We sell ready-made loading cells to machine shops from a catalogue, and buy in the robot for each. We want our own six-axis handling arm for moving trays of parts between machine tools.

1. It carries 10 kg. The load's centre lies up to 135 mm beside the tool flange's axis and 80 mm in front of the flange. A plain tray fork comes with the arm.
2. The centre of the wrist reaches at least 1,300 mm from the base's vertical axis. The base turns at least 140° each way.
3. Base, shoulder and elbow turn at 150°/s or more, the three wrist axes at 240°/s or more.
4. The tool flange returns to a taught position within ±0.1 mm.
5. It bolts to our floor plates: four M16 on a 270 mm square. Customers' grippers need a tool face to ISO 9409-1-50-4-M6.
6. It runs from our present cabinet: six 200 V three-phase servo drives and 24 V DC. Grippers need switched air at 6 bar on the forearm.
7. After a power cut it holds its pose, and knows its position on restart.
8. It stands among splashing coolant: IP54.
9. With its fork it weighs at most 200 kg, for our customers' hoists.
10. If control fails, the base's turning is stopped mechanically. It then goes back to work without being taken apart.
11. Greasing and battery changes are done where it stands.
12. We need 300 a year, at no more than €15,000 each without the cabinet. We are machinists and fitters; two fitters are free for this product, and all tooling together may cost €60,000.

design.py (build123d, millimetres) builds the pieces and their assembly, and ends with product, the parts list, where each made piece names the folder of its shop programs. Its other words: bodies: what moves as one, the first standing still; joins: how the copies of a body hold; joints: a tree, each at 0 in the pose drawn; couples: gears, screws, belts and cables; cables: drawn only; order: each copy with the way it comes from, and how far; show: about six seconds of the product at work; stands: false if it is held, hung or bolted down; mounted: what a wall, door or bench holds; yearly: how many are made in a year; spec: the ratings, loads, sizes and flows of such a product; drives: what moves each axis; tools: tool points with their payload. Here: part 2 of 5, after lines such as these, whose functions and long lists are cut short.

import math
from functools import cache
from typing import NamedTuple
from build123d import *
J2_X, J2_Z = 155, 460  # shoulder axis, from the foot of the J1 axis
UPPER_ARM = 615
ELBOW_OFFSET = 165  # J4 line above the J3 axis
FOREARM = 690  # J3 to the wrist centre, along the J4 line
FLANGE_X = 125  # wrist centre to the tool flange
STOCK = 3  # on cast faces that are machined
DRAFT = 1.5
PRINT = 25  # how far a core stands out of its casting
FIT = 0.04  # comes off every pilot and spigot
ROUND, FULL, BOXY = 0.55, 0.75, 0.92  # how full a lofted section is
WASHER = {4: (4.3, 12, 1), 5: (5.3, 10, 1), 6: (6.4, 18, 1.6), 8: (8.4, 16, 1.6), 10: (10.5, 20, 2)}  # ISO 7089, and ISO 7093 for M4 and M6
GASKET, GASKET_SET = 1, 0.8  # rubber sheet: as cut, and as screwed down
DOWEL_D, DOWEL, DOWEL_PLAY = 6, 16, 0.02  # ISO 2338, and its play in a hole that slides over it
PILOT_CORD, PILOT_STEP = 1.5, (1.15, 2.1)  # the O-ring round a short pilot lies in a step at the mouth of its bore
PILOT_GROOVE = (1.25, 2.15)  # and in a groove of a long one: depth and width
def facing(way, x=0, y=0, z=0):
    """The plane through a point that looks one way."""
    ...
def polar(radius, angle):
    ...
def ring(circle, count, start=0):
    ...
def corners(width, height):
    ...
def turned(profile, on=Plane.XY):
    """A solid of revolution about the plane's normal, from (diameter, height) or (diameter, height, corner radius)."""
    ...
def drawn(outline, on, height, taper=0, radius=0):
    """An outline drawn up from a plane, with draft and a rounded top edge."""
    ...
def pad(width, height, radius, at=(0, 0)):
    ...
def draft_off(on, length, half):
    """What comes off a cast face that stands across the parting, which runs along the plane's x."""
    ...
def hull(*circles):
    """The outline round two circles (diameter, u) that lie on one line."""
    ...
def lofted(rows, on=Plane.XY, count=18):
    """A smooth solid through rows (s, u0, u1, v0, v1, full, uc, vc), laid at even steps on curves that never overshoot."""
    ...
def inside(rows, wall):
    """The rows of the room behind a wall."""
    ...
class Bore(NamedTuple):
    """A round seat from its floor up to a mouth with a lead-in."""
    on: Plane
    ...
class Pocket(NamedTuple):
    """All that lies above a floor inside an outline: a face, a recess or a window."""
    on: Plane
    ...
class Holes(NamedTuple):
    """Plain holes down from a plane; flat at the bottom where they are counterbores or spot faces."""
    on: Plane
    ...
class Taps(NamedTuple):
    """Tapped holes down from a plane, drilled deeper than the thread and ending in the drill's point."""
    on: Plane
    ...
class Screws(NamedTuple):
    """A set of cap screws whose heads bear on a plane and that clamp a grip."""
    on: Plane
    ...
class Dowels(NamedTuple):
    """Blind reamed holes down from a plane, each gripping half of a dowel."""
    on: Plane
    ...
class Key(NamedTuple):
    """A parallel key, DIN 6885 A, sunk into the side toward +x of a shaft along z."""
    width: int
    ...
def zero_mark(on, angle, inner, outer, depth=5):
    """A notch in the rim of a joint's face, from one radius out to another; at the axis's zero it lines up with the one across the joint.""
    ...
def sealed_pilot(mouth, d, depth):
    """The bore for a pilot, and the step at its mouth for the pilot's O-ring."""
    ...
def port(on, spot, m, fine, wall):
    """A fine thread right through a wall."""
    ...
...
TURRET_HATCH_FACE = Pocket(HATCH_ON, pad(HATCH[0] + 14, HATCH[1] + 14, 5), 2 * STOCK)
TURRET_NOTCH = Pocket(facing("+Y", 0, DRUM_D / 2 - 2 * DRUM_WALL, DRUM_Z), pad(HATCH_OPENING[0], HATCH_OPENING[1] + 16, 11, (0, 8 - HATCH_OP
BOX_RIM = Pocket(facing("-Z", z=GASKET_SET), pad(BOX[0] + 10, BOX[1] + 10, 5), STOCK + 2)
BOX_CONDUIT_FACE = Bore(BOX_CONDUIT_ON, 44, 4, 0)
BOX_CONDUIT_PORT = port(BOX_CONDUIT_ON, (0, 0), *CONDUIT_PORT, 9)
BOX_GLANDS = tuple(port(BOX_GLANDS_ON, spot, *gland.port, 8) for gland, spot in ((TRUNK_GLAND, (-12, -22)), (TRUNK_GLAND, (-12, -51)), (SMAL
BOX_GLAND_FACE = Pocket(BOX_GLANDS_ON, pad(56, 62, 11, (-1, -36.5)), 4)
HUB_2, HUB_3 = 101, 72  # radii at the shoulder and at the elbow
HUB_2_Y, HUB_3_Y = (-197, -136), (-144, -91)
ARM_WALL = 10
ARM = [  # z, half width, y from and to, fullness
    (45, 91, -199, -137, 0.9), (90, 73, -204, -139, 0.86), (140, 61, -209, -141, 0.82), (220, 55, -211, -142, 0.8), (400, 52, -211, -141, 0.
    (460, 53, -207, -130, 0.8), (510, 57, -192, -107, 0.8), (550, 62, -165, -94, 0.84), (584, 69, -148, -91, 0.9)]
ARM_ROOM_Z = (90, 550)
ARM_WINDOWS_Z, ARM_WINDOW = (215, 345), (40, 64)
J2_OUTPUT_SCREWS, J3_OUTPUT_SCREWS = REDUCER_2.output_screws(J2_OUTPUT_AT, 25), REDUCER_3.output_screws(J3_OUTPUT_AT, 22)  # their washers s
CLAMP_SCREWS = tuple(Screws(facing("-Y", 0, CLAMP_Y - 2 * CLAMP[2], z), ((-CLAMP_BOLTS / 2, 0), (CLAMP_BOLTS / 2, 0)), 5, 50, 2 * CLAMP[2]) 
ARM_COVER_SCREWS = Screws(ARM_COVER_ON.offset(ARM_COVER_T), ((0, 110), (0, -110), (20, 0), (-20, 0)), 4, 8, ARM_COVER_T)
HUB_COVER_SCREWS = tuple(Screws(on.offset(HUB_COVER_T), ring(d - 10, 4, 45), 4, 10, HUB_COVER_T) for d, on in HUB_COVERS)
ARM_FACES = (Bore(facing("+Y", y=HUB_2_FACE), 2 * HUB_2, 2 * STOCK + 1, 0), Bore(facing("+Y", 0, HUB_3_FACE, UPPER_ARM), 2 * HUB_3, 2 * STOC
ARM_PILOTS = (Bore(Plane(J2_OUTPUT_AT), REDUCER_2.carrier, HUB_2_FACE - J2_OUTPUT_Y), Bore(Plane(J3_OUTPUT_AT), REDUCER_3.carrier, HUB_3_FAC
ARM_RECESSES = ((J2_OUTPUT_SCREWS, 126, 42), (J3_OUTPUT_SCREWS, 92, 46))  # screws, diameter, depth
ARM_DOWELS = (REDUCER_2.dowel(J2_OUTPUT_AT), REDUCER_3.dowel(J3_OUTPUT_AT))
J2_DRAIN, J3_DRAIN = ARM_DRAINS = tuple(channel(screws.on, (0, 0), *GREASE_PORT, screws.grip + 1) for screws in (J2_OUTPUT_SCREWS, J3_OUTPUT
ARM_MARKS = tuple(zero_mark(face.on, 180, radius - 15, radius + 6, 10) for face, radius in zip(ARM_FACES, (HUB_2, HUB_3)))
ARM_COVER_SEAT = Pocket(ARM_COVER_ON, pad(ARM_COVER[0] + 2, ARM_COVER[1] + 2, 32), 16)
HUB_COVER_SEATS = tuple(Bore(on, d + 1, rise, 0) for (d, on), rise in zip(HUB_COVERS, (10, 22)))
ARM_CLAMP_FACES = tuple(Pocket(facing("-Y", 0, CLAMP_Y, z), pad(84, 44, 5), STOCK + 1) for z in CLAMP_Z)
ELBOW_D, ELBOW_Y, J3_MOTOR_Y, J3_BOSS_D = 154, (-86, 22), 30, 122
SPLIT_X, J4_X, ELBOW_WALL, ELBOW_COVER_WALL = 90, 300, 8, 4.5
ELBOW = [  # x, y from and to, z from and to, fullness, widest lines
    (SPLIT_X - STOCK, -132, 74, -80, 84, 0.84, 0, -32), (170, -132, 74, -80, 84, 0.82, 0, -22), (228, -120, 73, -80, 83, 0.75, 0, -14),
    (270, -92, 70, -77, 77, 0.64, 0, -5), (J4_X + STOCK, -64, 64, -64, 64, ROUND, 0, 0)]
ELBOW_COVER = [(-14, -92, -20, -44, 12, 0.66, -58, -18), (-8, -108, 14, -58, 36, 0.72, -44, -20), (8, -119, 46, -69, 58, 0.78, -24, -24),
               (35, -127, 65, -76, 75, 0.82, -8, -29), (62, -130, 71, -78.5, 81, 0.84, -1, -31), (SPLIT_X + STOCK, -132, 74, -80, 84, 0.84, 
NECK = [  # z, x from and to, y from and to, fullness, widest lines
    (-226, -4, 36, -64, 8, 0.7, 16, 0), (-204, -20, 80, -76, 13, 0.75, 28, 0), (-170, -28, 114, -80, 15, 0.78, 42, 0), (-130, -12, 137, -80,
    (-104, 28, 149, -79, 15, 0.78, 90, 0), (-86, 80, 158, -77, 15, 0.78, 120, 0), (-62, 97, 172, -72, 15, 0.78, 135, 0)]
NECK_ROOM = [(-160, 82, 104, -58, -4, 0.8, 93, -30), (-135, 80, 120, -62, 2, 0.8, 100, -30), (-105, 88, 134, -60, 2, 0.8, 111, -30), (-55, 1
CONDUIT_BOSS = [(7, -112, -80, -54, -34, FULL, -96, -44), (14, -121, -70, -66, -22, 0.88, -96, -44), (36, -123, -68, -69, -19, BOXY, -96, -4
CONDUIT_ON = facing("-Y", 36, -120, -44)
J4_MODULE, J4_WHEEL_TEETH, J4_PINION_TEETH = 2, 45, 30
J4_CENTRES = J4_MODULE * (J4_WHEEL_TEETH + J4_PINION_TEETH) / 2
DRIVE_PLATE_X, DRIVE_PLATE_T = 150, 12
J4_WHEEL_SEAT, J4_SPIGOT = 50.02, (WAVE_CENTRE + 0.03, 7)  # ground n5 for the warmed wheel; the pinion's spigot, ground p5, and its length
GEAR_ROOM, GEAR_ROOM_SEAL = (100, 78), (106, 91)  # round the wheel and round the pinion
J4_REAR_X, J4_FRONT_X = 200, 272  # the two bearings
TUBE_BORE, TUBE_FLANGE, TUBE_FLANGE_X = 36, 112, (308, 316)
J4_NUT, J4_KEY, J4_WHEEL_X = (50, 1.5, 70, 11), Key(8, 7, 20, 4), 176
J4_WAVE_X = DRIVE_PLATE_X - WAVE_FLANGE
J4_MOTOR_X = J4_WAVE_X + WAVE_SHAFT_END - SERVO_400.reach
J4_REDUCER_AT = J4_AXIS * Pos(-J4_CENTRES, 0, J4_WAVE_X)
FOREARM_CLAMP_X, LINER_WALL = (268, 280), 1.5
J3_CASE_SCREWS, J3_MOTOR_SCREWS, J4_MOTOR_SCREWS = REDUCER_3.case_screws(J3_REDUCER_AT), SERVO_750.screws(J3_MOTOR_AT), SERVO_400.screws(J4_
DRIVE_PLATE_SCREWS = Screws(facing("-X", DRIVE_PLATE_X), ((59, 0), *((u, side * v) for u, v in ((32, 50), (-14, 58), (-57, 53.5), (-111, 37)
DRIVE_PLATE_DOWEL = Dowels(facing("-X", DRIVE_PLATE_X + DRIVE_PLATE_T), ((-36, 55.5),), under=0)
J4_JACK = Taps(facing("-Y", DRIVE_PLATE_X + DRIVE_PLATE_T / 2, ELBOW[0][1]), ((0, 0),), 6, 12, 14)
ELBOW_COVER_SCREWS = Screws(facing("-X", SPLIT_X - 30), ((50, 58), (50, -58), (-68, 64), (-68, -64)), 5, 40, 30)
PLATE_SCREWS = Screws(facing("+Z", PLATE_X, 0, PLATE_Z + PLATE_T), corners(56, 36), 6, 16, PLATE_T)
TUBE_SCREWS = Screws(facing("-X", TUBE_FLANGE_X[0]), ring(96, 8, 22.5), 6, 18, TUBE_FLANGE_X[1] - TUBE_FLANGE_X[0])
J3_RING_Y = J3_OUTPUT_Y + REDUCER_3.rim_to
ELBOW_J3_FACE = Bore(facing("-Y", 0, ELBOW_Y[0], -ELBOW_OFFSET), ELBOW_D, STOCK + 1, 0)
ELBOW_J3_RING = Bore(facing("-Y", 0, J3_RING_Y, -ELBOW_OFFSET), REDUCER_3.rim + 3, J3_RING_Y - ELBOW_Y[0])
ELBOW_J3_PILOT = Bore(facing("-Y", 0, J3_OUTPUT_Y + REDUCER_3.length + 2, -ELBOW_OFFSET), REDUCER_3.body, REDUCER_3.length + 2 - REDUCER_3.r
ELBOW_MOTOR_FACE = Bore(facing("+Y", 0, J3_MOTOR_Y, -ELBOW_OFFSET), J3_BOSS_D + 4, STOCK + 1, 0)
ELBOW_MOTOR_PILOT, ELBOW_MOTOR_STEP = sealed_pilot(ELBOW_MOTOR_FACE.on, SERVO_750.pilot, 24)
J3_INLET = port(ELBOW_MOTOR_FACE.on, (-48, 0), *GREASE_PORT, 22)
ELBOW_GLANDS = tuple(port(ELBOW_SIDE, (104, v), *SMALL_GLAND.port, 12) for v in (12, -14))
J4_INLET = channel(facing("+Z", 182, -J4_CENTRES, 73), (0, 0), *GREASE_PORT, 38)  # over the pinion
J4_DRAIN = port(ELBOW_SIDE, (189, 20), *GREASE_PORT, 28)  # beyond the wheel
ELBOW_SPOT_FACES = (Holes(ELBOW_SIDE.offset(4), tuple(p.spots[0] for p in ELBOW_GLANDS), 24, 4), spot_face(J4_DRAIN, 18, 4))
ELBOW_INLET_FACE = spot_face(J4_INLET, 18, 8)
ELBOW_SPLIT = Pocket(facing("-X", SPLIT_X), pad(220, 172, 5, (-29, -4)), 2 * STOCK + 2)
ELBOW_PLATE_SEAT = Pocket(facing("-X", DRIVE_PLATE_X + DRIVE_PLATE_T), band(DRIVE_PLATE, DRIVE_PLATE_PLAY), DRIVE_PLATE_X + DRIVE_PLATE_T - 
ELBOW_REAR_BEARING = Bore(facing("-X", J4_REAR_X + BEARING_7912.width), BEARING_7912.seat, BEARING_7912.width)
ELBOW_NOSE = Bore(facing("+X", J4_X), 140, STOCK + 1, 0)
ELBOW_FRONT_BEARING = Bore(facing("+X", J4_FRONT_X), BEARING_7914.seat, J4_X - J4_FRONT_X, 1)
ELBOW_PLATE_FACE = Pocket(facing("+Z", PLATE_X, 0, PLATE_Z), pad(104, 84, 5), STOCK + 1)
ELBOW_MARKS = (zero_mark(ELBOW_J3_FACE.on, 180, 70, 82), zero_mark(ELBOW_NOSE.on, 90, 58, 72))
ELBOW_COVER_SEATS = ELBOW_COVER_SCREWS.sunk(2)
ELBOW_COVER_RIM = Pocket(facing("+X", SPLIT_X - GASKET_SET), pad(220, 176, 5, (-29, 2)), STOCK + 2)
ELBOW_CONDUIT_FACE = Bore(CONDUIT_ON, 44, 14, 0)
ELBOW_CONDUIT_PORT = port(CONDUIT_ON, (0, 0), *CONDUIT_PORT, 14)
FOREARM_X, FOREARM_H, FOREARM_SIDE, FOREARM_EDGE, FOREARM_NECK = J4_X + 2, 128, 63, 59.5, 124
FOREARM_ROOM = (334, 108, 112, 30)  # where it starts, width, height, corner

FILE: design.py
FORK_GAP, FORK_ROOT, FORK_BOSS_Y, FORK_BOSS_D = 98, (622, 566), 36, 102
COVER_X, COVER_H, COVER_WALL = 324, 24.5, 4.5
COVER_SPOTS = (*((x, v) for x in (360, 525, FOREARM) for v in (52, -52)), (FOREARM + 52, 0))
BELT_PITCH, BELT_W, PULLEY_TEETH, BELT_CENTRES = 3, 9, 30, 220.5  # HTD 3M
PULLEY_HUB, PULLEY_FLANGE, PULLEY_FACE = (20, 7.5), (32, 1.2), 10.3
APEX_X = FOREARM - BELT_CENTRES  # where the motors' and the cross shafts' axes meet
GEARBOX_X, GEARBOX_H, GEARBOX_Y = (-44, 34), 70, 46  # from the apex
HOLDER, HOLDER_T, HOLDER_BOLTS = (92, 98), 4, (60, 86)
VALVE_AT, VALVE = Pos(398, 0, 62.5), (56, 16, 17)
AIR_HOLE = (552, 22)


class Mitre(NamedTuple):
    """A straight mitre gear: apex at the origin, hub up."""
    module: float
    teeth: int
    face: int
    bore: int
    hub: int
    back: int
    key: Key
    screw: int  # length of the set screw over the key

    @property
    def screw_z(self):
        return self.back - 4

    @property
    def key_z(self):
        return self.back - 1 - self.key.length / 2


class Belt(NamedTuple):
    """A toothed belt from the flanged pulley on a cross shaft to a plain one on the bend axis, over which it slides on slack; then its own idler is set against its back."""
    teeth: int
    driven: int
    idler: tuple  # from the cross shaft

    @property
    def wheels(self):
        radius = lambda teeth: teeth * BELT_PITCH / math.pi / 2
        return [(0, 0, radius(PULLEY_TEETH)), (BELT_CENTRES, 0, radius(self.driven)), (*self.idler, -BEARING_6003.outside / 2 - BELT_BACK)]


SMALL_KEY, LARGE_KEY, TIP_KEY = Key(2, 2, 10, 1.2), Key(4, 4, 14, 2.5), Key(2, 2, 16, 1.2)
MITRE_SMALL, MITRE_LARGE = Mitre(1.25, 18, 5, 8, 18, 21, SMALL_KEY, 4), Mitre(1.5, 24, 6, 11, 28, 32, LARGE_KEY, 5)
BELT_LAND, BELT_BACK, BELT_TOOTH = 0.38, 0.8, ((0.35, 1.15), (0.65, 0.94), (0.88, 0.55), (1.1, 0))
J5_BELT, J6_BELT = Belt(178, 30, (148, 15.7)), Belt(185, 44, (148, 20.8))
IDLER_THROW, IDLER_HEAD, IDLER_GRIP = 2.5, (21.5, 19, 3), 12  # the idler's eccentric takes up 0.8 of belt each way; its head, over the bearing, is a hexagon for a spanner: diameter, across, height
# along a bevel shaft, from the apex
SHAFT_BEARINGS, SHAFT_SHOULDER, SHAFT_END, SHAFT_COLLAR, SHAFT_TIP = (35, 52), 60.5, 80, 13, 8
CARTRIDGE_PILOT, CARTRIDGE_FLANGE, CARTRIDGE_Z, CARTRIDGE_RING = 40, 58, (33, GEARBOX_Y, 51, 58), ring(50, 4, 45)
CIRCLIP_GROOVE = (9.6, 1.1)
# A lip seal stands on each wrist shaft with its lip toward the gears: between the bearings in cartridge and trunnion, and outside the one in the J5 cap. Their air sides
SHAFT_SEAL_Z, J5_SEAL_Y = 49, 67
J5_PULLEY_Y, J5_PULLEY_KEY_Z, CARTRIDGE_GROOVE_Z = SHAFT_SHOULDER + PULLEY_HUB[1], 74, 42  # the J5 pulley has no hub, to leave room for that seal
BELT_Y = SHAFT_SHOULDER + PULLEY_HUB[1] + PULLEY_FLANGE[1] + PULLEY_FACE / 2
TIP_KEY_Z, J5_WAVE_KEY_Z = 70, 43

APEX = Pos(APEX_X, 0, 0)
J5_MOTOR_AT = APEX * facing("+X", GEARBOX_X[0]).location * Rot(0, 0, 180)
J6_MOTOR_AT = APEX * facing("-X", GEARBOX_X[1]).location * Rot(0, 0, 180)
J5_CROSS_AT, J6_CROSS_AT = APEX * facing("+Y").location, APEX * facing("-Y").location
J5_ROTOR_AT, J6_ROTOR_AT = J5_MOTOR_AT * Rot(0, 0, 180 / MITRE_LARGE.teeth), J6_MOTOR_AT * Rot(0, 0, 90)
J5_WAVE_Y = 53
J5_REDUCER_AT = facing("-Y", FOREARM, J5_WAVE_Y).location
J5_INPUT_AT = facing("+Y", FOREARM).location * Rot(0, 0, 90)
J5_CAP_T = 6.5
J5_MOTOR_SCREWS, J6_MOTOR_SCREWS = SERVO_200.screws(J5_MOTOR_AT), SERVO_100.screws(J6_MOTOR_AT)
cartridge_screws = lambda at: Screws(Plane(at).offset(CARTRIDGE_Z[2]), CARTRIDGE_RING, 4, 12, CARTRIDGE_Z[2] - CARTRIDGE_Z[1])
J5_CROSS_SCREWS, J6_CROSS_SCREWS = cartridge_screws(J5_CROSS_AT), cartridge_screws(J6_CROSS_AT)
HOLDER_AT = facing("-Y", APEX_X, -FOREARM_SIDE).location
GEARBOX_SCREWS = Screws(Plane(HOLDER_AT).offset(HOLDER_T), corners(52, 54), 4, 12, HOLDER_T)
HOLDER_SCREWS = Screws(Plane(HOLDER_AT).offset(HOLDER_T), corners(*HOLDER_BOLTS), 5, 12, HOLDER_T)
IDLERS_AT = tuple(at * Pos(*belt.idler, FOREARM_SIDE) for at, belt in ((J5_CROSS_AT, J5_BELT), (J6_CROSS_AT, J6_BELT)))
IDLER_SCREWS = tuple(Screws(Plane(at).offset(IDLER_GRIP), ((IDLER_THROW, 0),), 5, 20, IDLER_GRIP) for at in IDLERS_AT)
# Each grease room of the wrist has two flush plugs on opposite sides. Both are taken out, and a hand gun on a nipple in one pushes the old grease out at the other,
# at no more than the 0.3 bar that lip seals bear
GEARBOX_PORTS = tuple(channel(facing(way, -37, y), (0, 0), *WRIST_PORT, abs(y) - 19) for way, y in (("-Y", -FOREARM_SIDE), ("+Y", GEARBOX_Y)))
J5_CAP_PORTS = tuple(port(facing("+Z", z=J5_WAVE_Y + J5_CAP_T), (u, 0), *WRIST_PORT, J5_CAP_T + WAVE_SPIGOT) for u in (22, -22))
J5_REDUCER_SCREWS = Screws(facing("+Y", FOREARM, J5_WAVE_Y + J5_CAP_T), WAVE_RING, *WAVE_SCREW, J5_CAP_T + WAVE_FLANGE)
GASKETS_AT = (facing("+Y", y=FOREARM_SIDE).location, facing("-Y", y=-FOREARM_SIDE).location)
COVERS_AT = tuple(at * Pos(0, 0, GASKET_SET) for at in GASKETS_AT)
COVER_SCREWS = tuple(Screws(Plane(at).offset(10 - GASKET_SET), COVER_SPOTS, 4, 16, 10) for at in COVERS_AT)
VALVE_SCREWS = Screws(Plane(VALVE_AT).offset(VALVE[2]), ((20, 0), (-4, 0)), 3, 22, VALVE[2])

FOREARM_SIDES = tuple(Pocket(Plane(at), pad(470, 140, 5, (530, 0)), 2 * STOCK) for at in GASKETS_AT)
FOREARM_BACK = Bore(facing("-X", FOREARM_X), FOREARM_NECK + 6, STOCK + 1, 0)
FOREARM_PILOT = Bore(facing("-X", TUBE_FLANGE_X[1]), TUBE_FLANGE, TUBE_FLANGE_X[1] - FOREARM_X)
FOREARM_WINDOW = Pocket(facing("-Y", y=-44), pad(262, 72, 11, (464, 0)), FOREARM_SIDE - 44)
FOREARM_CROSS_BORE = Bore(facing("+Y", APEX_X, 52), 84, FOREARM_SIDE - 52, 0)
FORK_REDUCER_SEAT = Bore(facing("+Y", FOREARM, J5_WAVE_Y - WAVE_FLANGE), WAVE_RIM + 1, FOREARM_SIDE - J5_WAVE_Y + WAVE_FLANGE)
FORK_REDUCER_PILOT = Bore(facing("+Y", FOREARM, FORK_BOSS_Y - 2), WAVE_BODY, J5_WAVE_Y - WAVE_FLANGE - FORK_BOSS_Y + 2)
J5_BEARING_Y, FLOAT = 43, 1  # the reducer alone locates the wrist along its axis; the bearing opposite floats in its seat
FORK_BEARING_SEAT = Bore(facing("-Y", FOREARM, FLOAT - J5_BEARING_Y), BEARING_6814.floating_seat, FOREARM_SIDE - J5_BEARING_Y + FLOAT)
FORK_BEARING_RELIEF = Bore(facing("-Y", FOREARM, 2 - FORK_BOSS_Y), 84, J5_BEARING_Y - FLOAT - FORK_BOSS_Y + 2, 0)
J4_DOWEL = Dowels(FOREARM_PILOT.on, ((48, 0),))
TUBE_DOWEL_HOLE = J4_DOWEL.mates(TUBE_SCREWS.grip, DOWEL_PLAY)
FOREARM_MARKS = (zero_mark(FOREARM_BACK.on, -90, 58, 68), zero_mark(facing("+Z", FOREARM, 0, FORK_BOSS_D / 2 + 1), 90, FORK_BOSS_Y - 4, FORK_BOSS_Y + 7))
FOREARM_VALVE_SEAT = Pocket(Plane(VALVE_AT), pad(VALVE[0] + 34, VALVE[1] + 8, 6, (-10, 0)), 3)
VALVE_LEAD = (-46, 0)
FOREARM_TOP_FACES = Holes(facing("+Z", z=65.5), (AIR_HOLE,), 18, 3)
FOREARM_TOP_HOLES = Holes(Plane(VALVE_AT), (VALVE_LEAD, (AIR_HOLE[0] - VALVE_AT.position.X, AIR_HOLE[1])), 11, 12)
COVER_RIM = Pocket(facing("-Z"), pad(440, 132, 5, (537, 0)), STOCK + 1)

# ---------------------------------------------------------------- Wrist and tool; the origin is the wrist centre
WRIST_D, WRIST_SIDE, NOSE_D, NOSE_X = 104, 34, 94, 112
J6_WAVE_X = SHAFT_END - WAVE_SHAFT_END
J6_OUTPUT_X = J6_WAVE_X + WAVE_LENGTH
J5_OUTPUT_Y = J5_WAVE_Y - WAVE_LENGTH
TRUNNION_PILOT, TRUNNION_Z = 30, (29, WRIST_SIDE, J5_BEARING_Y + BEARING_6814.width, 56)
ISO_RIM, ISO_CIRCLE, ISO_RECESS, ISO_PIN = 63, 50, 31.5, 6  # ISO 9409-1-50-4-M6
ADAPTER_D, ADAPTER_T, TOOL_BLOCK, TOOL_BLOCK_H = 98, 10, 70, 70
BLADE, BLADE_T, BLADE_BACK, BLADE_PRONG = (490, 110), 8, 160, (190, 28)

J6_AXIS = facing("+X").location
J6_INPUT_AT = J6_AXIS * Rot(0, 0, 180)
J6_BEND_AT = facing("-Y").location * Rot(0, 0, 90)
TRUNNION_AT = facing("-Y").location
J6_REDUCER_AT = J6_AXIS * Pos(0, 0, J6_WAVE_X)
J5_OUTPUT_AT = facing("-Y", y=J5_WAVE_Y).location
TOOL_AT = J6_AXIS
J6_OUTPUT_AT = TOOL_AT * Pos(0, 0, J6_WAVE_X) * Rot(0, 0, 22.5)
J5_SCREWS_SUNK = 11
J5_OUTPUT_SCREWS = Screws(facing("-Y", y=J5_SCREWS_SUNK - WRIST_SIDE), WAVE_OUTER, 5, 55, WRIST_SIDE - J5_SCREWS_SUNK + J5_OUTPUT_Y)  # on washers, and tightened to 8 kN
J5_DOWELS = Dowels(facing("+Y", y=J5_OUTPUT_Y), tuple((u, -v) for u, v in WAVE_PINS))  # their lands bear J5's peak torque, at 140 MPa, without the screws' friction
TRUNNION_SCREWS = Screws(Plane(TRUNNION_AT).offset(TRUNNION_Z[3]), ring(54, 4), 4, 30, TRUNNION_Z[3] - WRIST_SIDE)
J6_INPUT_SCREWS = cartridge_screws(J6_AXIS)
NOSE_SCREWS = Screws(facing("+X", NOSE_X - 6), WAVE_RING, 4, 50, NOSE_X - 6 - J6_WAVE_X)
FLANGE_SCREWS = Screws(Plane(J6_OUTPUT_AT).offset(FLANGE_X - 9 - J6_WAVE_X), WAVE_OUTER, 5, 30, FLANGE_X - 9 - J6_OUTPUT_X)
ADAPTER_SCREWS = Screws(Plane(TOOL_AT).offset(FLANGE_X + ADAPTER_T), ring(ISO_CIRCLE, 4, 45), 6, 20, ADAPTER_T)
BLADE_X = FLANGE_X + ADAPTER_T + TOOL_BLOCK_H
BLADE_SCREWS = Screws(Plane(TOOL_AT).offset(BLADE_X + BLADE_T), corners(53, 53), 5, 85, BLADE_T + TOOL_BLOCK_H)
wave_end_screw = lambda at, m, length: Screws(Plane(at).offset(WAVE_SHAFT_END + WAVE_WEB), ((0, 0),), m, length, WAVE_WEB)
J4_END_SCREW, J6_END_SCREW = wave_end_screw(J4_REDUCER_AT, 4, 12), wave_end_screw(J6_REDUCER_AT, 3, 10)
# The J5 input shaft runs on through its wave generator into a second bearing, so that the belt's pull doesn't bear on the generator
J5_PILOT_Z = WAVE_LENGTH - BEARING_628.width
J5_END_SCREW = Screws(Plane(J5_REDUCER_AT).offset(WAVE_LENGTH), ((0, 0),), 4, 8, 0.5)

WRIST_SIDES = tuple(Bore(facing(way, y=y), WRIST_D + 2, NOSE_D / 2 + 1 - WRIST_SIDE, 0) for way, y in (("+Y", WRIST_SIDE), ("-Y", -WRIST_SIDE)))
WRIST_REDUCER_ROOM = Bore(facing("+Y", y=J5_OUTPUT_Y + 3), WAVE_BODY + 4, WRIST_SIDE - J5_OUTPUT_Y - 3)
WRIST_REDUCER_PILOT = Bore(facing("+Y", y=J5_OUTPUT_Y), WAVE_OUTPUT, 3)
WRIST_SCREW_ROOM = Bore(facing("+Y", y=J5_OUTPUT_Y - 6), 18, 6, 0)
WRIST_TRUNNION_PILOT, WRIST_TRUNNION_STEP = sealed_pilot(WRIST_SIDES[1].on, TRUNNION_PILOT, WRIST_SIDE + 1 - TRUNNION_Z[0])
WRIST_BEND_BORE = Bore(facing("-Y", y=14), 26, 13 + TRUNNION_Z[0], 0)
WRIST_SPIGOT_FACE = Bore(facing("+X", J6_WAVE_X + WAVE_SPIGOT), NOSE_D + 4, 2 * STOCK, 0)
WRIST_CARTRIDGE_ROOM = Bore(facing("+X", CARTRIDGE_Z[1]), CARTRIDGE_FLANGE + 2, J6_WAVE_X + WAVE_SPIGOT - CARTRIDGE_Z[1])
WRIST_CARTRIDGE_PILOT = Bore(facing("+X", CARTRIDGE_Z[0] - 2), CARTRIDGE_PILOT, CARTRIDGE_Z[1] - CARTRIDGE_Z[0] + 2)
WRIST_INPUT_BORE = Bore(facing("+X"), 26, CARTRIDGE_Z[0] - 2, 0)
WRIST_SCREW_SEATS = J5_OUTPUT_SCREWS.sunk(J5_SCREWS_SUNK)._replace(d=WASHER[5][1] + 1)
WRIST_PORTS = tuple(channel(facing(way, x, 0, side * d / 2), (0, 0), *WRIST_PORT, length)  # into the mitre gears' room and the J6 reducer's
                    for x, d, length in ((0, WRIST_D, 42), (55, NOSE_D, 19)) for way, side in (("+Z", 1), ("-Z", -1)))
WRIST_MARK = zero_mark(WRIST_SIDES[0].on, -90, 46, 57)
NOSE_MARK, FLANGE_MARK = zero_mark(facing("+Z", z=NOSE_X), 180, 41, 52), zero_mark(facing("+Z", z=FLANGE_X), 180, 29, 37)
TOOL_DOWELS = tuple(Dowels(facing(way, z=z), ring(circle, 2, 90)) for way, z, circle in (("-Z", FLANGE_X + ADAPTER_T, ISO_CIRCLE), ("+Z", BLADE_X, 56)))  # in both ends of the block


# ================================================================ Castings: each is an outer body less its room, then machined
@cache
def base_outer():
    lean = 2 * (BASE_H - FOOT_H) * math.tan(math.radians(DRAFT))
    with BuildPart() as body:
        add(turned([(0, 0), (BASE_D + 18, 0), (BASE_D + 18, FOOT_H - 1), (BASE_D, FOOT_H - 1, 8), (BASE_D - lean, BASE_H + STOCK, 8), (0, BASE_H + STOCK)]))
        add(drawn(pad(BASE_PAD[1], BASE_PAD[0], 8, (BASE_PAD[1] / 2 + 1, 0)), Plane.XY, BASE_PAD[2], DRAFT, 3))
        add(drawn(pad(160, BACK_W, 15, (BACK_X - 2 * STOCK + 80, 0)), facing("+Z", z=-STOCK), BACK_H + STOCK, DRAFT, 6))
        add(drawn(pad(FOOT, FOOT, 28), facing("+Z", z=-STOCK), FOOT_H + STOCK, DRAFT, 3))
        add(turned([(0, BACK_H - 6), (STOP_FOOT + 20, BACK_H - 6), (STOP_FOOT + 18, BASE_H + STOCK), (0, BASE_H + STOCK)], facing("+Z", -STOP_R)))  # backs the stop pin's seat at its mouth
    return body.part


@cache
def base_room():
    ceiling, boss = J1_SEAT_Z - J1_DECK - STOCK, STOP_BOSS[1]
    with BuildPart() as room:
        add(turned([(0, LEDGE_Z[1]), (BASE_D - 2 * BASE_WALL, LEDGE_Z[1], 4), (BASE_D - 2 * BASE_WALL - 9, ceiling, 10), (0, ceiling)]))
        add(drawn(pad(160, BACK_W - 2 * BASE_WALL, 10, (BACK_X + BASE_WALL - 1 + 80, 0)), facing("+Z", z=LEDGE_Z[1]), ceiling - 2 - LEDGE_Z[1], 2, 6))
        add(drawn(base_opening(LEDGE_W), facing("+Z", z=-STOCK), LEDGE_Z[1] + STOCK + 1))
        add(turned([(0, boss), (STOP_BOSS[0], boss, 6), (STOP_BOSS[0] + 3, ceiling + 1), (0, ceiling + 1)], facing("+Z", -STOP_R)), mode=Mode.SUBTRACT)
    return room.part


def make_base():
    with BuildPart() as base:
        add(base_outer())
        add(base_room(), mode=Mode.SUBTRACT)
        cut(BASE_SOLE, BASE_UNDERSIDE, BASE_GUARD_BORE, J1_OUTPUT_SCREWS.holes(), BASE_ANCHORS, BASE_DOWELS, BASE_EARTH_SCREW.taps())
        cut(BASE_RECESS, FLOOR_SCREWS.taps(), J1_DRAIN, BASE_HARNESS_SEAT, HARNESS_SCREWS.taps())
        cut(BASE_TOP, BASE_PILOT, J1_DOWEL, BASE_SPOT_FACES, STOP_SEAT, STOP_SCREW.on_washers().taps(), BASE_MARK)
        cut(BASE_BACK, BASE_WINDOW, PANEL_SCREWS.taps())
        cut(AIR_PORT, J1_OUTLET, *UNION_SEATS)
    return base.part


@cache
def turret_outer():
    low, high, skirt = SHOULDER_Y[0] - STOCK, SHOULDER_Y[1], facing("+Z", z=DRUM_Z - STOCK)
    with BuildPart() as body:
        add(turned([(0, DRUM_Z - STOCK), (DRUM_D + 2, DRUM_Z - STOCK), (DRUM_D - 3, DRUM_TOP, 10), (0, DRUM_TOP)]))
        add(drawn(pad(BOX[0] + 14, 100, 5, (BOX_AT.position.X, BOX_AT.position.Y - 2 * STOCK + 50)), skirt, DRUM_TOP - 1 - skirt.origin.Z, 1.2, 2))
        add(turned([(0, DRUM_TOP - 5), (SEAL_J1[1] + 15, DRUM_TOP - 5), (SEAL_J1[1] + 12, ENTRY_Z + STOCK), (0, ENTRY_Z + STOCK)]))
        add(drawn(pad(HATCH[0] + 6, 40, 3, (0, HATCH_ON.origin.Y + 2 * STOCK - 0.5 - 20)), skirt, HATCH[1] + STOCK + 2, 1.2, 2))
        add(turned([(0, -24), (EYE_SEAT + 6, -24), (EYE_SEAT + 2, STOCK), (0, STOCK)], facing("+Z", *EYE_BOSS)))
        add(lofted(TOWER, count=14))
        add(turned([(0, low), (SHOULDER_D - 3, low), (SHOULDER_D, high, 16), (J2_BOSS_D + 2, high, 5), (J2_BOSS_D, J2_MOTOR_Y + STOCK), (0, J2_MOTOR_Y + STOCK)], facing("+Y", J2_X, 0, J2_Z)))
    return body.part


@cache
def turret_room():
    """Under the drum: the gear room and the ring room round it."""
    skirt, ring_d, gear_room = DRUM_D - 2 * DRUM_WALL, REDUCER_1.rim + 2, REDUCER_1.body - 2 * STOCK
    seat = BEARING_6912.outside - 2 * STOCK
    behind_pocket = pad(2 * DRUM_WALL, POCKET_W + 2 * DRUM_WALL, 6, (POCKET_X, 0))  # carries the drum's wall round the front pocket
    with BuildPart() as room:
        add(turned([(0, DRUM_Z - STOCK - 1), (skirt + 2, DRUM_Z - STOCK - 1), (skirt - 2, DRUM_TOP - 12, 6), (0, DRUM_TOP - 12)]))
        add(drawn(pad(BOX[0] - 16, BOX[1] - 20, 8, (0, -2)), Plane(BOX_AT).offset(-80), 63, DRAFT, 5))
        add(turned([(0, J1_RING_Z - STOCK), (ring_d, J1_RING_Z - STOCK), (ring_d, DRUM_TOP + 4, 4), (0, DRUM_TOP + 4)]), mode=Mode.SUBTRACT)
        add(turned([(0, J1_WHEEL_Z - 16), (76, J1_WHEEL_Z - 16, 8), (76, DECK_UNDER - 4, 3), (134, DECK_UNDER - 4, 6), (134, DRUM_TOP), (0, DRUM_TOP)], facing("+Z", *J1_MOTOR_SPOT)), mode=Mode.SUBTRACT)
        add(drawn(pad(62, 47, 6, (DRUM_D / 2 - 33, 0)), facing("-Z", z=DRUM_TOP), DRUM_TOP - LUG_Z, DRAFT, 3), mode=Mode.SUBTRACT)  # stop lug
        add(drawn(behind_pocket, facing("-Z", z=DRUM_TOP), DRUM_TOP - LUG_Z, DRAFT, 3), mode=Mode.SUBTRACT)
        add(turned([(0, J1_RING_Z - 10), (gear_room, J1_RING_Z - 10), (gear_room, DECK_UNDER, 6), (0, DECK_UNDER)]))
        add(turned([(0, DECK_UNDER - STOCK), (seat - 1, DECK_UNDER - STOCK, 2), (seat, J1_BEARING_Z), (seat + 23, J1_BEARING_Z, 3), (seat + 25, DECK_UNDER + 1), (0, DECK_UNDER + 1)]), mode=Mode.SUBTRACT)
    return room.part


@cache
def tower_room():
    """The hollow of the tower, open on its left."""
    x, z, length, height = TOWER_WINDOW
    with BuildPart() as room:
        add(lofted(inside(TOWER[2:5], TOWER_WALL), count=8))
        add(turned([(0, J2_OUTPUT_Y), (SHOULDER_D + 6, J2_OUTPUT_Y), (SHOULDER_D + 6, 0), (0, 0)], facing("+Y", J2_X, 0, J2_Z)), mode=Mode.SUBTRACT)
        add(drawn(pad(length, height, height / 2 - 2), facing("+Y", x, -66, z), 66 + PRINT))
    return room.part


@cache
def shoulder_room():
    ring_d, pilot, motor = (seat.d - 2 * STOCK for seat in (SHOULDER_RING, SHOULDER_PILOT, SHOULDER_MOTOR_PILOT))
    floor, out = SHOULDER_PILOT.on.origin.Y - STOCK, SHOULDER_Y[0] - STOCK - PRINT
    return turned([(0, out), (ring_d - 6, out), (ring_d, SHOULDER_Y[0]), (ring_d, J2_RING_Y - STOCK, 3), (pilot, J2_RING_Y - STOCK), (pilot, floor, 3), (motor, floor),
                   (motor, J2_MOTOR_Y + PRINT), (0, J2_MOTOR_Y + PRINT)], facing("+Y", J2_X, 0, J2_Z))

def make_turret():
    with BuildPart() as turret:
        add(turret_outer())
        add([turret_room(), tower_room(), shoulder_room()], mode=Mode.SUBTRACT)
        cut(TURRET_SKIRT, TURRET_RING, TURRET_PILOT, TURRET_BEARING_SEAT, J1_CASE_SCREWS.taps())
        cut(TURRET_MOTOR_SEAT, TURRET_MOTOR_PILOT, TURRET_MOTOR_STEP, TURRET_PINION_BORE, J1_MOTOR_SCREWS.taps(), TURRET_SEAL_FACE, TURRET_SEAL_BORE, TURRET_CABLE_BORE, J1_INLET, J1_VENT)
        cut(*TURRET_EYES, *TURRET_EYE_FACES, TURRET_BOSS_FACE)
        cut(SHOULDER_FACE, SHOULDER_RING, SHOULDER_PILOT, J2_CASE_SCREWS.taps(), TURRET_BOX_FACE, BOX_SCREWS.taps())
        cut(SHOULDER_MOTOR_FACE, SHOULDER_MOTOR_PILOT, SHOULDER_MOTOR_STEP, J2_MOTOR_SCREWS.taps(), J2_INLET)
        cut(TURRET_HATCH_FACE, TURRET_NOTCH, HATCH_SCREWS.taps())
        cut(TURRET_POCKET, *TURRET_MARKS)
    return turret.part


def cable_box_outer():
    return drawn(pad(*BOX, 12), facing("+Z", z=-STOCK), BOX_DEPTH + STOCK, DRAFT, 5)


@cache
def cable_box_room():
    with BuildPart() as room:
        add(drawn(pad(BOX[0] - 2 * BOX_WALL - 6, BOX[1] - 2 * BOX_WALL - 6, 6), facing("+Z", z=-STOCK), BOX_DEPTH - BOX_WALL + STOCK, DRAFT, 4))
        for spot in BOX_SCREWS.spots:
            add(turned([(0, 0), (14, 0), (18, BOX_DEPTH + STOCK), (0, BOX_DEPTH + STOCK)], facing("+Z", *spot, -STOCK)), mode=Mode.SUBTRACT)
    return room.part


def make_cable_box():
    with BuildPart() as box:
        add(cable_box_outer())
        add(cable_box_room(), mode=Mode.SUBTRACT)
        cut(BOX_RIM, BOX_CONDUIT_FACE, BOX_CONDUIT_PORT, BOX_GLAND_FACE, *BOX_GLANDS)
        cut(BOX_SCREWS.holes(), BOX_SCREWS.sunk(10), place=BOX_AT)
    return box.part


def hub_rows(z, radius, sides, angles):
    """Rows round a hub of the upper arm, whose edges round off toward its tip."""
    rows = []
    for angle in angles:
        along, half = polar(radius, angle)
        edge = 9 * (1 - half / radius) ** 2
        rows.append((z - along, -half, half, sides[0] + edge, sides[1] - edge, BOXY, 0, sum(sides) / 2))
    return rows


ARM_ROWS = [(z, -half, half, y0, y1, full, 0, (y0 + y1) / 2) for z, half, y0, y1, full in ARM]


@cache
def arm_outer():
    with BuildPart() as body:
        add(lofted(hub_rows(0, HUB_2, HUB_2_Y, (7, 20, 35, 50, 70, 90)) + ARM_ROWS + hub_rows(UPPER_ARM, HUB_3, HUB_3_Y, (90, 110, 130, 145, 160, 173)), count=40))
        for face, radius in zip(ARM_FACES, (HUB_2, HUB_3)):
            add(turned([(0, -22), (2 * radius - 20, -22), (2 * radius - 26, STOCK + 2), (0, STOCK + 2)], face.on))
        for face in ARM_CLAMP_FACES:
            add(lofted([(-48, -40, 40, -22, 22, FULL, 0, 0), (-16, -34, 34, -14, 14, FULL, 0, 0), (STOCK, -32, 32, -12, 12, FULL, 0, 0)], face.on, 5))
    return body.part


@cache
def arm_room():
    rows = [(r[0], *r[1:4], r[4] - 5 * (r[0] < 420), *r[5:]) for r in inside(ARM_ROWS, ARM_WALL) if ARM_ROOM_Z[0] <= r[0] <= ARM_ROOM_Z[1]]
    with BuildPart() as room:
        add(lofted(rows, count=22))
        for z in ARM_WINDOWS_Z:
            add(drawn(pad(*ARM_WINDOW, ARM_WINDOW[0] / 2 - 1), facing("+Y", 0, -170, z), 30 + PRINT))
    return room.part


@cache
def arm_recess_cores():
    return [turned([(0, 2), (d, 2, 3), (d + 2, depth + PRINT), (0, depth + PRINT + 3)], screws.on) for screws, d, depth in ARM_RECESSES]


def make_upper_arm():
    with BuildPart() as arm:
        add(arm_outer())
        add([arm_room(), *arm_recess_cores()], mode=Mode.SUBTRACT)
        cut(*ARM_FACES, *ARM_PILOTS, *ARM_DOWELS, *ARM_MARKS, ARM_COVER_SEAT, ARM_COVER_SCREWS.taps())
        cut(*ARM_DRAINS, *(spot_face(drain, 18) for drain in ARM_DRAINS), *HUB_COVER_SEATS, *(s.taps() for s in HUB_COVER_SCREWS))
        cut(J2_OUTPUT_SCREWS.spot_faces(), J3_OUTPUT_SCREWS.spot_faces(), J2_OUTPUT_SCREWS.holes(), J3_OUTPUT_SCREWS.holes(), *ARM_CLAMP_FACES, *(s.taps() for s in CLAMP_SCREWS))
    return arm.part


@cache
def elbow_outer():
    low, high = ELBOW_Y[0] - STOCK, ELBOW_Y[1]
    with BuildPart() as body:
        add(lofted(ELBOW, facing("+X"), 12))
        add(lofted(NECK, count=14))
        add(turned([(0, low), (ELBOW_D - 5, low), (ELBOW_D, 0), (ELBOW_D - 1.5, high, 12), (J3_BOSS_D + 1, high), (J3_BOSS_D, J3_MOTOR_Y + STOCK), (0, J3_MOTOR_Y + STOCK)], facing("+Y", z=-ELBOW_OFFSET)))
        add(lofted([(-30, -50, 50, -42, 42, 0.8, 0, 0), (-12, -43, 43, -33, 33, 0.8, 0, 0), (STOCK, -41, 41, -31, 31, 0.8, 0, 0)], ELBOW_PLATE_FACE.on, 5))
    return body.part


def along_the_screws(x0, x1, d):
    """A rib or a flute along each screw of the elbow cover, from the screw out through the wall."""
    outward = lambda y, z: Plane((x0, y, z), x_dir=(0, 0.6 * (y + 30), z), z_dir=(x1 - x0, 0, 0))
    return [drawn(hull((d, 0), (d + 14, 36)), outward(y, -v), abs(x1 - x0), -DRAFT) for y, v in ELBOW_COVER_SCREWS.spots]


@cache
def elbow_room():
    """Motor room, gear room and the way of the J4 tube, with walls between them for the drive plate and the bearings."""
    ledge, rear_wall, front_wall = DRIVE_PLATE_X + DRIVE_PLATE_T - STOCK, J4_REAR_X + BEARING_7912.width + 4, J4_FRONT_X - 6
    rows = inside(ELBOW, ELBOW_WALL)
    rear, front = BEARING_7912.outside - 2 * STOCK, BEARING_7914.outside - 2 * STOCK
    with BuildPart() as room:
        add(lofted([(SPLIT_X - STOCK - PRINT, *rows[0][1:]), *rows], facing("+X"), 12))
        with Locations((ledge, 0, 0)):
            Box(rear_wall - ledge, 400, 400, align=(Align.MIN, Align.CENTER, Align.CENTER), mode=Mode.SUBTRACT)
        with Locations((front_wall, 0, 0)):
            Box(100, 400, 400, align=(Align.MIN, Align.CENTER, Align.CENTER), mode=Mode.SUBTRACT)
        add(along_the_screws(SPLIT_X - STOCK, ledge + 1, 16), mode=Mode.SUBTRACT)
        add(drawn(hull((GEAR_ROOM[0], 0), (GEAR_ROOM[1], -J4_CENTRES)), facing("+X", ledge - 2), J4_REAR_X - ledge + 2, 0, 2))
        add(turned([(0, J4_REAR_X - 5), (rear, J4_REAR_X - 5), (rear, rear_wall + 5), (front, rear_wall + 15), (front, J4_X + PRINT), (0, J4_X + PRINT + 3)], facing("+X")))
        add(lofted(NECK_ROOM, count=8))
    return room.part


@cache
def elbow_barrel_room():
    ring_d, pilot, motor = (seat.d - 2 * STOCK for seat in (ELBOW_J3_RING, ELBOW_J3_PILOT, ELBOW_MOTOR_PILOT))
    floor, out = J3_MOTOR_Y - 22, ELBOW_Y[0] - STOCK - PRINT
    return turned([(0, out), (ring_d - 4, out), (ring_d, ELBOW_Y[0]), (ring_d, J3_RING_Y - STOCK, 3), (pilot, J3_RING_Y - STOCK), (pilot, floor, 4), (motor, floor),
                   (motor, J3_MOTOR_Y), (motor - 4, J3_MOTOR_Y + PRINT), (0, J3_MOTOR_Y + PRINT)], facing("+Y", z=-ELBOW_OFFSET))


def make_elbow_housing():
    with BuildPart() as elbow:
        add(elbow_outer())
        add([elbow_room(), elbow_barrel_room()], mode=Mode.SUBTRACT)
        cut(ELBOW_J3_FACE, ELBOW_J3_RING, ELBOW_J3_PILOT, J3_CASE_SCREWS.taps(), J4_JACK)
        cut(ELBOW_MOTOR_FACE, ELBOW_MOTOR_PILOT, ELBOW_MOTOR_STEP, J3_MOTOR_SCREWS.taps(), J3_INLET, *ELBOW_SPOT_FACES, *ELBOW_GLANDS, J4_DRAIN)
        cut(ELBOW_SPLIT, ELBOW_PLATE_SEAT, ELBOW_REAR_BEARING, DRIVE_PLATE_SCREWS.taps(), DRIVE_PLATE_DOWEL, ELBOW_COVER_SCREWS.taps())
        cut(ELBOW_NOSE, ELBOW_FRONT_BEARING, ELBOW_PLATE_FACE, PLATE_SCREWS.taps(), ELBOW_INLET_FACE, J4_INLET, *ELBOW_MARKS)
    return elbow.part


@cache
def elbow_cover_outer():
    with BuildPart() as body:
        add([lofted(ELBOW_COVER, facing("+X"), 12), lofted(CONDUIT_BOSS, facing("+X"), 8)])
        add(along_the_screws(ELBOW_COVER_SEATS.on.origin.X, -20, 12), mode=Mode.SUBTRACT)
    return body.part


@cache
def elbow_cover_room():
    rows = inside(ELBOW_COVER, ELBOW_COVER_WALL)
    with BuildPart() as room:
        add(lofted([(ELBOW_COVER[0][0] + ELBOW_COVER_WALL, *ELBOW_COVER[0][1:]), *((r[0] + back, *r[1:]) for r, back in zip(inside(ELBOW_COVER, 3)[1:3], (3.5, 2.5))), *rows[3:]], facing("+X"), 12))
        add(along_the_screws(SPLIT_X + STOCK + 2, -20, 19), mode=Mode.SUBTRACT)
        add(drawn(pad(200, 52, 5), CONDUIT_ON.offset(-10), 30), mode=Mode.SUBTRACT)
    return room.part


def make_elbow_cover():
    with BuildPart() as cover:
        add(elbow_cover_outer())
        add(elbow_cover_room(), mode=Mode.SUBTRACT)
        cut(ELBOW_COVER_RIM, ELBOW_COVER_SEATS, ELBOW_COVER_SCREWS.holes(), ELBOW_CONDUIT_FACE, ELBOW_CONDUIT_PORT)
    return cover.part


def fork_gap(grow=0):
    """The room in which the wrist swings; its root slopes back above and below, for the nose at the ends of its travel."""
    with BuildPart() as gap:
        for z, root, width in ((-66, FORK_ROOT[1], FORK_GAP + 3), (0, FORK_ROOT[0], FORK_GAP), (66, FORK_ROOT[1], FORK_GAP + 3)):
            with BuildSketch(facing("+Z", root - 1.3 * grow + 150, 0, z)):
                RectangleRounded(300, width + 2 * grow, 18 + grow)
        loft(ruled=True)
    return gap.part


@cache
def forearm_outer():
    side, top = FOREARM_SIDE + STOCK + 1, FOREARM_H / 2
    with BuildPart() as body:
        with BuildSketch(facing("+X", FOREARM)) as half:
            with BuildLine():
                Polyline((side, FOREARM_EDGE), (side, 0), (-side, 0), (-side, FOREARM_EDGE))
                ThreePointArc((-side, FOREARM_EDGE), (0, top), (side, FOREARM_EDGE))
            make_face()
        extrude(amount=FOREARM_X - STOCK - FOREARM)
        mirror(about=Plane.XY)
        revolve(half.sketch, Axis((FOREARM, 0, 0), (0, 1, 0)), 180)
        add(turned([(0, FOREARM_X - STOCK), (FOREARM_NECK, FOREARM_X - STOCK), (FOREARM_NECK, FOREARM_X + 6, 8), (172, COVER_X + 8, 30), (190, COVER_X + 45), (190, 800), (0, 800)], facing("+X")), mode=Mode.INTERSECT)
        add(fork_gap(), mode=Mode.SUBTRACT)
        for way in ("+Y", "-Y"):
            boss = turned([(0, FORK_BOSS_Y - 1), (FORK_BOSS_D - 1, FORK_BOSS_Y - 1), (FORK_BOSS_D, FORK_GAP / 2 + 4), (0, FORK_GAP / 2 + 4)], facing(way, FOREARM))
            add(boss - draft_off(facing(way, FOREARM).offset(FORK_BOSS_Y).reverse(), FORK_BOSS_D + 4, FORK_BOSS_D / 2 + 2))
    return body.part


@cache
def forearm_room():
    """Room for the wrist motors, with its window under the right cover and its throat to the J4 tube."""
    start, width, height, corner = FOREARM_ROOM
    pilot, floor = TUBE_FLANGE - 2 * STOCK, TUBE_FLANGE_X[1] - STOCK
    with BuildPart() as room:
        add(drawn(pad(width, height, corner), facing("-X", FORK_ROOT[0]), FORK_ROOT[0] - start, 0, 6))
        add(fork_gap(7), mode=Mode.SUBTRACT)
        add(drawn(pad(256, 66, 10, (464, 0)), facing("-Y", y=-20), FOREARM_SIDE + PRINT - 20))
        add(turned([(0, FOREARM_X - PRINT - 3), (pilot, FOREARM_X - PRINT), (pilot, floor, 3), (76, floor), (80, start + 5), (0, start + 5)], facing("+X")))
    return room.part


def make_forearm():
    with BuildPart() as forearm:
        add(forearm_outer())
        add(forearm_room(), mode=Mode.SUBTRACT)
        cut(FOREARM_SIDES[0], FOREARM_CROSS_BORE, FORK_REDUCER_SEAT, FORK_REDUCER_PILOT, J5_REDUCER_SCREWS.taps(10), COVER_SCREWS[0].taps(), IDLER_SCREWS[0].taps())
        cut(FOREARM_SIDES[1], FOREARM_WINDOW, FORK_BEARING_SEAT, FORK_BEARING_RELIEF, HOLDER_SCREWS.taps(), COVER_SCREWS[1].taps(), IDLER_SCREWS[1].taps())
        cut(FOREARM_BACK, FOREARM_PILOT, TUBE_SCREWS.taps(), J4_DOWEL, *FOREARM_MARKS)
        cut(FOREARM_VALVE_SEAT, FOREARM_TOP_FACES, FOREARM_TOP_HOLES, VALVE_SCREWS.taps(7))
    return forearm.part


def cover_outline(inset=0):
    half = FOREARM_EDGE - inset
    with BuildSketch() as outline:
        with BuildLine():
            Polyline((FOREARM, half), (COVER_X + inset, half), (COVER_X + inset, -half), (FOREARM, -half))
            ThreePointArc((FOREARM, -half), (FOREARM + half, 0), (FOREARM, half))
        make_face()
        fillet(outline.vertices().group_by(Axis.X)[0], 30 - inset)
    return outline.sketch


def forearm_cover_outer():
    return drawn(cover_outline(), facing("+Z", z=-2), COVER_H + 2, 7, 15)


@cache
def forearm_cover_room():
    with BuildPart() as room:
        add(drawn(cover_outline(COVER_WALL), facing("+Z", z=-2), COVER_H + 2 - COVER_WALL, 7, 11))
        for spot in COVER_SPOTS:
            add(turned([(0, 0), (13, 0), (17, COVER_H + 2), (0, COVER_H + 2)], facing("+Z", *spot, -2)), mode=Mode.SUBTRACT)
    return room.part


def make_forearm_cover():
    with BuildPart() as cover:
        add(forearm_cover_outer())
        add(forearm_cover_room(), mode=Mode.SUBTRACT)
        cut(COVER_RIM)
        cut(COVER_SCREWS[0].holes(), COVER_SCREWS[0].sunk(16), place=COVERS_AT[0])
    return cover.part


@cache
def wrist_blank():
    side, front = WRIST_SIDE + STOCK, J6_WAVE_X + WAVE_SPIGOT + STOCK
    with BuildPart() as body:
        add(turned([(0, -side), (WRIST_D - 3, -side), (WRIST_D, 0), (WRIST_D - 3, side), (0, side)], facing("+Y")))
        add(turned([(0, 8), (NOSE_D - 24, 8), (NOSE_D, 34), (NOSE_D, front), (0, front)], facing("+X")))
    return body.part


def make_wrist_body():
    with BuildPart() as wrist:
        add(wrist_blank())
        cut(WRIST_SIDES[0], WRIST_REDUCER_ROOM, WRIST_REDUCER_PILOT, WRIST_SCREW_ROOM, J5_DOWELS, WRIST_MARK)
        cut(WRIST_SIDES[1], WRIST_TRUNNION_PILOT, WRIST_TRUNNION_STEP, WRIST_BEND_BORE, J5_OUTPUT_SCREWS.holes(), WRIST_SCREW_SEATS, TRUNNION_SCREWS.taps())
        with BuildSketch(facing("+X", J6_WAVE_X)):  # seat of the J6 reducer, round its spigot
            Circle(NOSE_D / 2 + 2)
            Circle((WAVE_RECESS - FIT) / 2, mode=Mode.SUBTRACT)
        extrude(amount=WAVE_SPIGOT, mode=Mode.SUBTRACT)
        cut(WRIST_SPIGOT_FACE, WRIST_CARTRIDGE_ROOM, WRIST_CARTRIDGE_PILOT, WRIST_INPUT_BORE, J6_INPUT_SCREWS.taps(), NOSE_SCREWS.taps())
        cut(*WRIST_PORTS)
    return wrist.part


# ================================================================ Turned pieces: (diameter, height) round the section; a third size is that corner's chamfer
PRESS = 0.06
TIP = SHAFT_TIP - 0.02
J1_BACKLASH, GRIND = 0.16, 0.15  # of the spur pair before the reducer; what is ground off hardened bores and journals, a side
SMALL = BEARING_6900

GUARD_Z = J1_SEAT_Z - J1_DECK
GUARD_TUBE = [(GUARD_BORE, -5, 1), (GUARD_SEAT + 4, -5), (GUARD_SEAT + 4, 0, 0.3), (GUARD_SEAT + PRESS, 0), (GUARD_SEAT + PRESS, J1_DECK - 2), (SEAL_J1[0], J1_DECK + 1),
              (SEAL_J1[0], GUARD_TOP - GUARD_Z - 4), (SEAL_J1[0] - 3, GUARD_TOP - GUARD_Z), (GUARD_BORE, GUARD_TOP - GUARD_Z, 0.8)]
STOP_PIN = [(0, 0), (STOP_FOOT - FIT, 0, 1), (STOP_FOOT - FIT, STOP_SUNK), (STOP_D + 2, STOP_SUNK), (STOP_D, STOP_SUNK + 2), (STOP_D, STOP_H, 1), (0, STOP_H)]
J1_WHEEL_W, J1_PINION_W, J1_PINION_HUB = 20, 24, (36, 50)
over_teeth = lambda module, teeth: module * (teeth + 2)
J1_WHEEL = [(J1_INPUT[1], 0), (over_teeth(J1_MODULE, J1_WHEEL_TEETH), 0, 0.8), (over_teeth(J1_MODULE, J1_WHEEL_TEETH), J1_WHEEL_W, 0.8), (140, J1_WHEEL_W),
            (140, J1_WHEEL_SCREWS.grip), (J1_INPUT[1], J1_WHEEL_SCREWS.grip)]
J1_PINION = [(SERVO_1500.shaft, 0), (over_teeth(J1_MODULE, J1_PINION_TEETH), 0, 0.8), (over_teeth(J1_MODULE, J1_PINION_TEETH), J1_PINION_W, 0.8), (J1_PINION_HUB[0], J1_PINION_W),
             J1_PINION_HUB, (SERVO_1500.shaft, J1_PINION_HUB[1])]
J1_PINION_TAP = Taps(facing("+X", J1_PINION_HUB[0] / 2, 0, 38), ((0, 0),), 5, 8, 10)

J4_WHEEL_W, J4_WHEEL_HUB, J4_TUBE_END = J4_REAR_X - J4_WHEEL_X, 66, DRIVE_PLATE_X - 4
J4_THREAD_X, J4_RELIEF = (DRIVE_PLATE_X + DRIVE_PLATE_T + 1, J4_WHEEL_X + 1), (47.6, 3.15)
# The nut, tightened to 25 kN, clamps wheel, rear inner ring, spacer and front inner ring solidly against the tube's shoulder. The bearings stand back to back;
# the spacer is ground to the housing's measured shoulders, so that they have 0.4 kN of preload whatever the nut's force
J4_SPACER_X = (J4_REAR_X + BEARING_7912.width, J4_FRONT_X)
J4_SPACER = [(60.1, J4_SPACER_X[0]), (67, J4_SPACER_X[0]), (67, J4_FRONT_X - 12), (76, J4_FRONT_X - 6), (76, J4_FRONT_X), (60.1, J4_FRONT_X)]
J4_JOURNALS = (BEARING_7912.clamped_journal, BEARING_7914.clamped_journal)

J4_TUBE = [(TUBE_BORE, J4_TUBE_END, 1), (SEAL_J4_REAR[0] - 3, J4_TUBE_END), (SEAL_J4_REAR[0], J4_TUBE_END + 4), (SEAL_J4_REAR[0], J4_THREAD_X[0]), (J4_NUT[0], J4_THREAD_X[0], 1.2),
           (J4_NUT[0], J4_THREAD_X[1], 0), (J4_RELIEF[0], J4_THREAD_X[1]), (J4_RELIEF[0], J4_THREAD_X[1] + J4_RELIEF[1]), (J4_WHEEL_SEAT, J4_THREAD_X[1] + J4_RELIEF[1], 0),
           (J4_WHEEL_SEAT, J4_REAR_X + 1), (J4_JOURNALS[0], J4_REAR_X + 1, 1), (J4_JOURNALS[0], J4_FRONT_X + 1), (J4_JOURNALS[1], J4_FRONT_X + 1, 1),
           (J4_JOURNALS[1], J4_FRONT_X + BEARING_7914.width), (SEAL_J4_FRONT[0] - 2, J4_FRONT_X + BEARING_7914.width), (SEAL_J4_FRONT[0], J4_FRONT_X + BEARING_7914.width + 3),
           (SEAL_J4_FRONT[0], TUBE_FLANGE_X[0]), (TUBE_FLANGE - 2 * FIT, TUBE_FLANGE_X[0]), (TUBE_FLANGE - 2 * FIT, TUBE_FLANGE_X[1], 0.8), (66, TUBE_FLANGE_X[1]), (TUBE_BORE, FOREARM_CLAMP_X[1])]
J4_KEY_Z = J4_REAR_X - J4_KEY.length / 2
J4_KEY_SEAT = J4_KEY.seat(J4_NUT[0], J4_KEY_Z)
J4_WHEEL = [(J4_NUT[0], 0), (J4_WHEEL_HUB, 0), (J4_WHEEL_HUB, 2), (over_teeth(J4_MODULE, J4_WHEEL_TEETH), 2, 0.8), (over_teeth(J4_MODULE, J4_WHEEL_TEETH), J4_WHEEL_W - 4, 0.8),
            (J4_WHEEL_HUB, J4_WHEEL_W - 4), (J4_WHEEL_HUB, J4_WHEEL_W), (J4_NUT[0], J4_WHEEL_W)]
J4_PINION_Z, J4_PINION_HUB = (5, 25), 52
J4_PINION = [(12, -J4_SPIGOT[1]), (J4_SPIGOT[0], -J4_SPIGOT[1]), (J4_SPIGOT[0], 0), (J4_PINION_HUB, 0), (J4_PINION_HUB, J4_PINION_Z[0]),
             (over_teeth(J4_MODULE, J4_PINION_TEETH), J4_PINION_Z[0], 0.8), (over_teeth(J4_MODULE, J4_PINION_TEETH), J4_PINION_Z[1], 0.8), (12, J4_PINION_Z[1])]
J4_ADAPTER_T, SPIGOT = J4_WAVE_X - J4_MOTOR_X, WAVE_SPIGOT - 0.2
J4_ADAPTER_AT = J4_REDUCER_AT * Pos(0, 0, -J4_ADAPTER_T)
J4_ADAPTER = [(SERVO_400.pilot, PILOT_STEP[0], 0.3), (SERVO_400.pilot + 2 * PILOT_STEP[1], PILOT_STEP[0]), (SERVO_400.pilot + 2 * PILOT_STEP[1], 0, 0), (WAVE_RIM, 0),
              (WAVE_RIM, J4_ADAPTER_T), (WAVE_RECESS - FIT, J4_ADAPTER_T), (WAVE_RECESS - FIT, J4_ADAPTER_T + SPIGOT), (SERVO_400.pilot, J4_ADAPTER_T + SPIGOT)]

BEARING_LAND, CARTRIDGE_NOSE = 19, 30  # shoulder for the outer rings of the small bearings
SEAL_STOP = [(BEARING_LAND, SHAFT_SEAL_Z + 2), (15, SHAFT_SEAL_Z + 2, 0.3), (15, SHAFT_SEAL_Z, 0.3), (SEAL_SHAFT[1], SHAFT_SEAL_Z)]
bearing_seats = lambda low, high: [(SMALL.seat, high), (SMALL.seat, SHAFT_BEARINGS[1]), (BEARING_LAND, SHAFT_BEARINGS[1], 0.3), *SEAL_STOP, (SEAL_SHAFT[1], SHAFT_BEARINGS[0] + SMALL.width, 0.3),
                                   (SMALL.seat, SHAFT_BEARINGS[0] + SMALL.width), (SMALL.seat, low)]
CARTRIDGE_ROOT = CARTRIDGE_PILOT - 2 * PILOT_GROOVE[0]
CARTRIDGE_GROOVE = [(CARTRIDGE_PILOT - FIT, CARTRIDGE_GROOVE_Z, 0), (CARTRIDGE_ROOT, CARTRIDGE_GROOVE_Z), (CARTRIDGE_ROOT, CARTRIDGE_GROOVE_Z + PILOT_GROOVE[1]),
                    (CARTRIDGE_PILOT - FIT, CARTRIDGE_GROOVE_Z + PILOT_GROOVE[1], 0)]
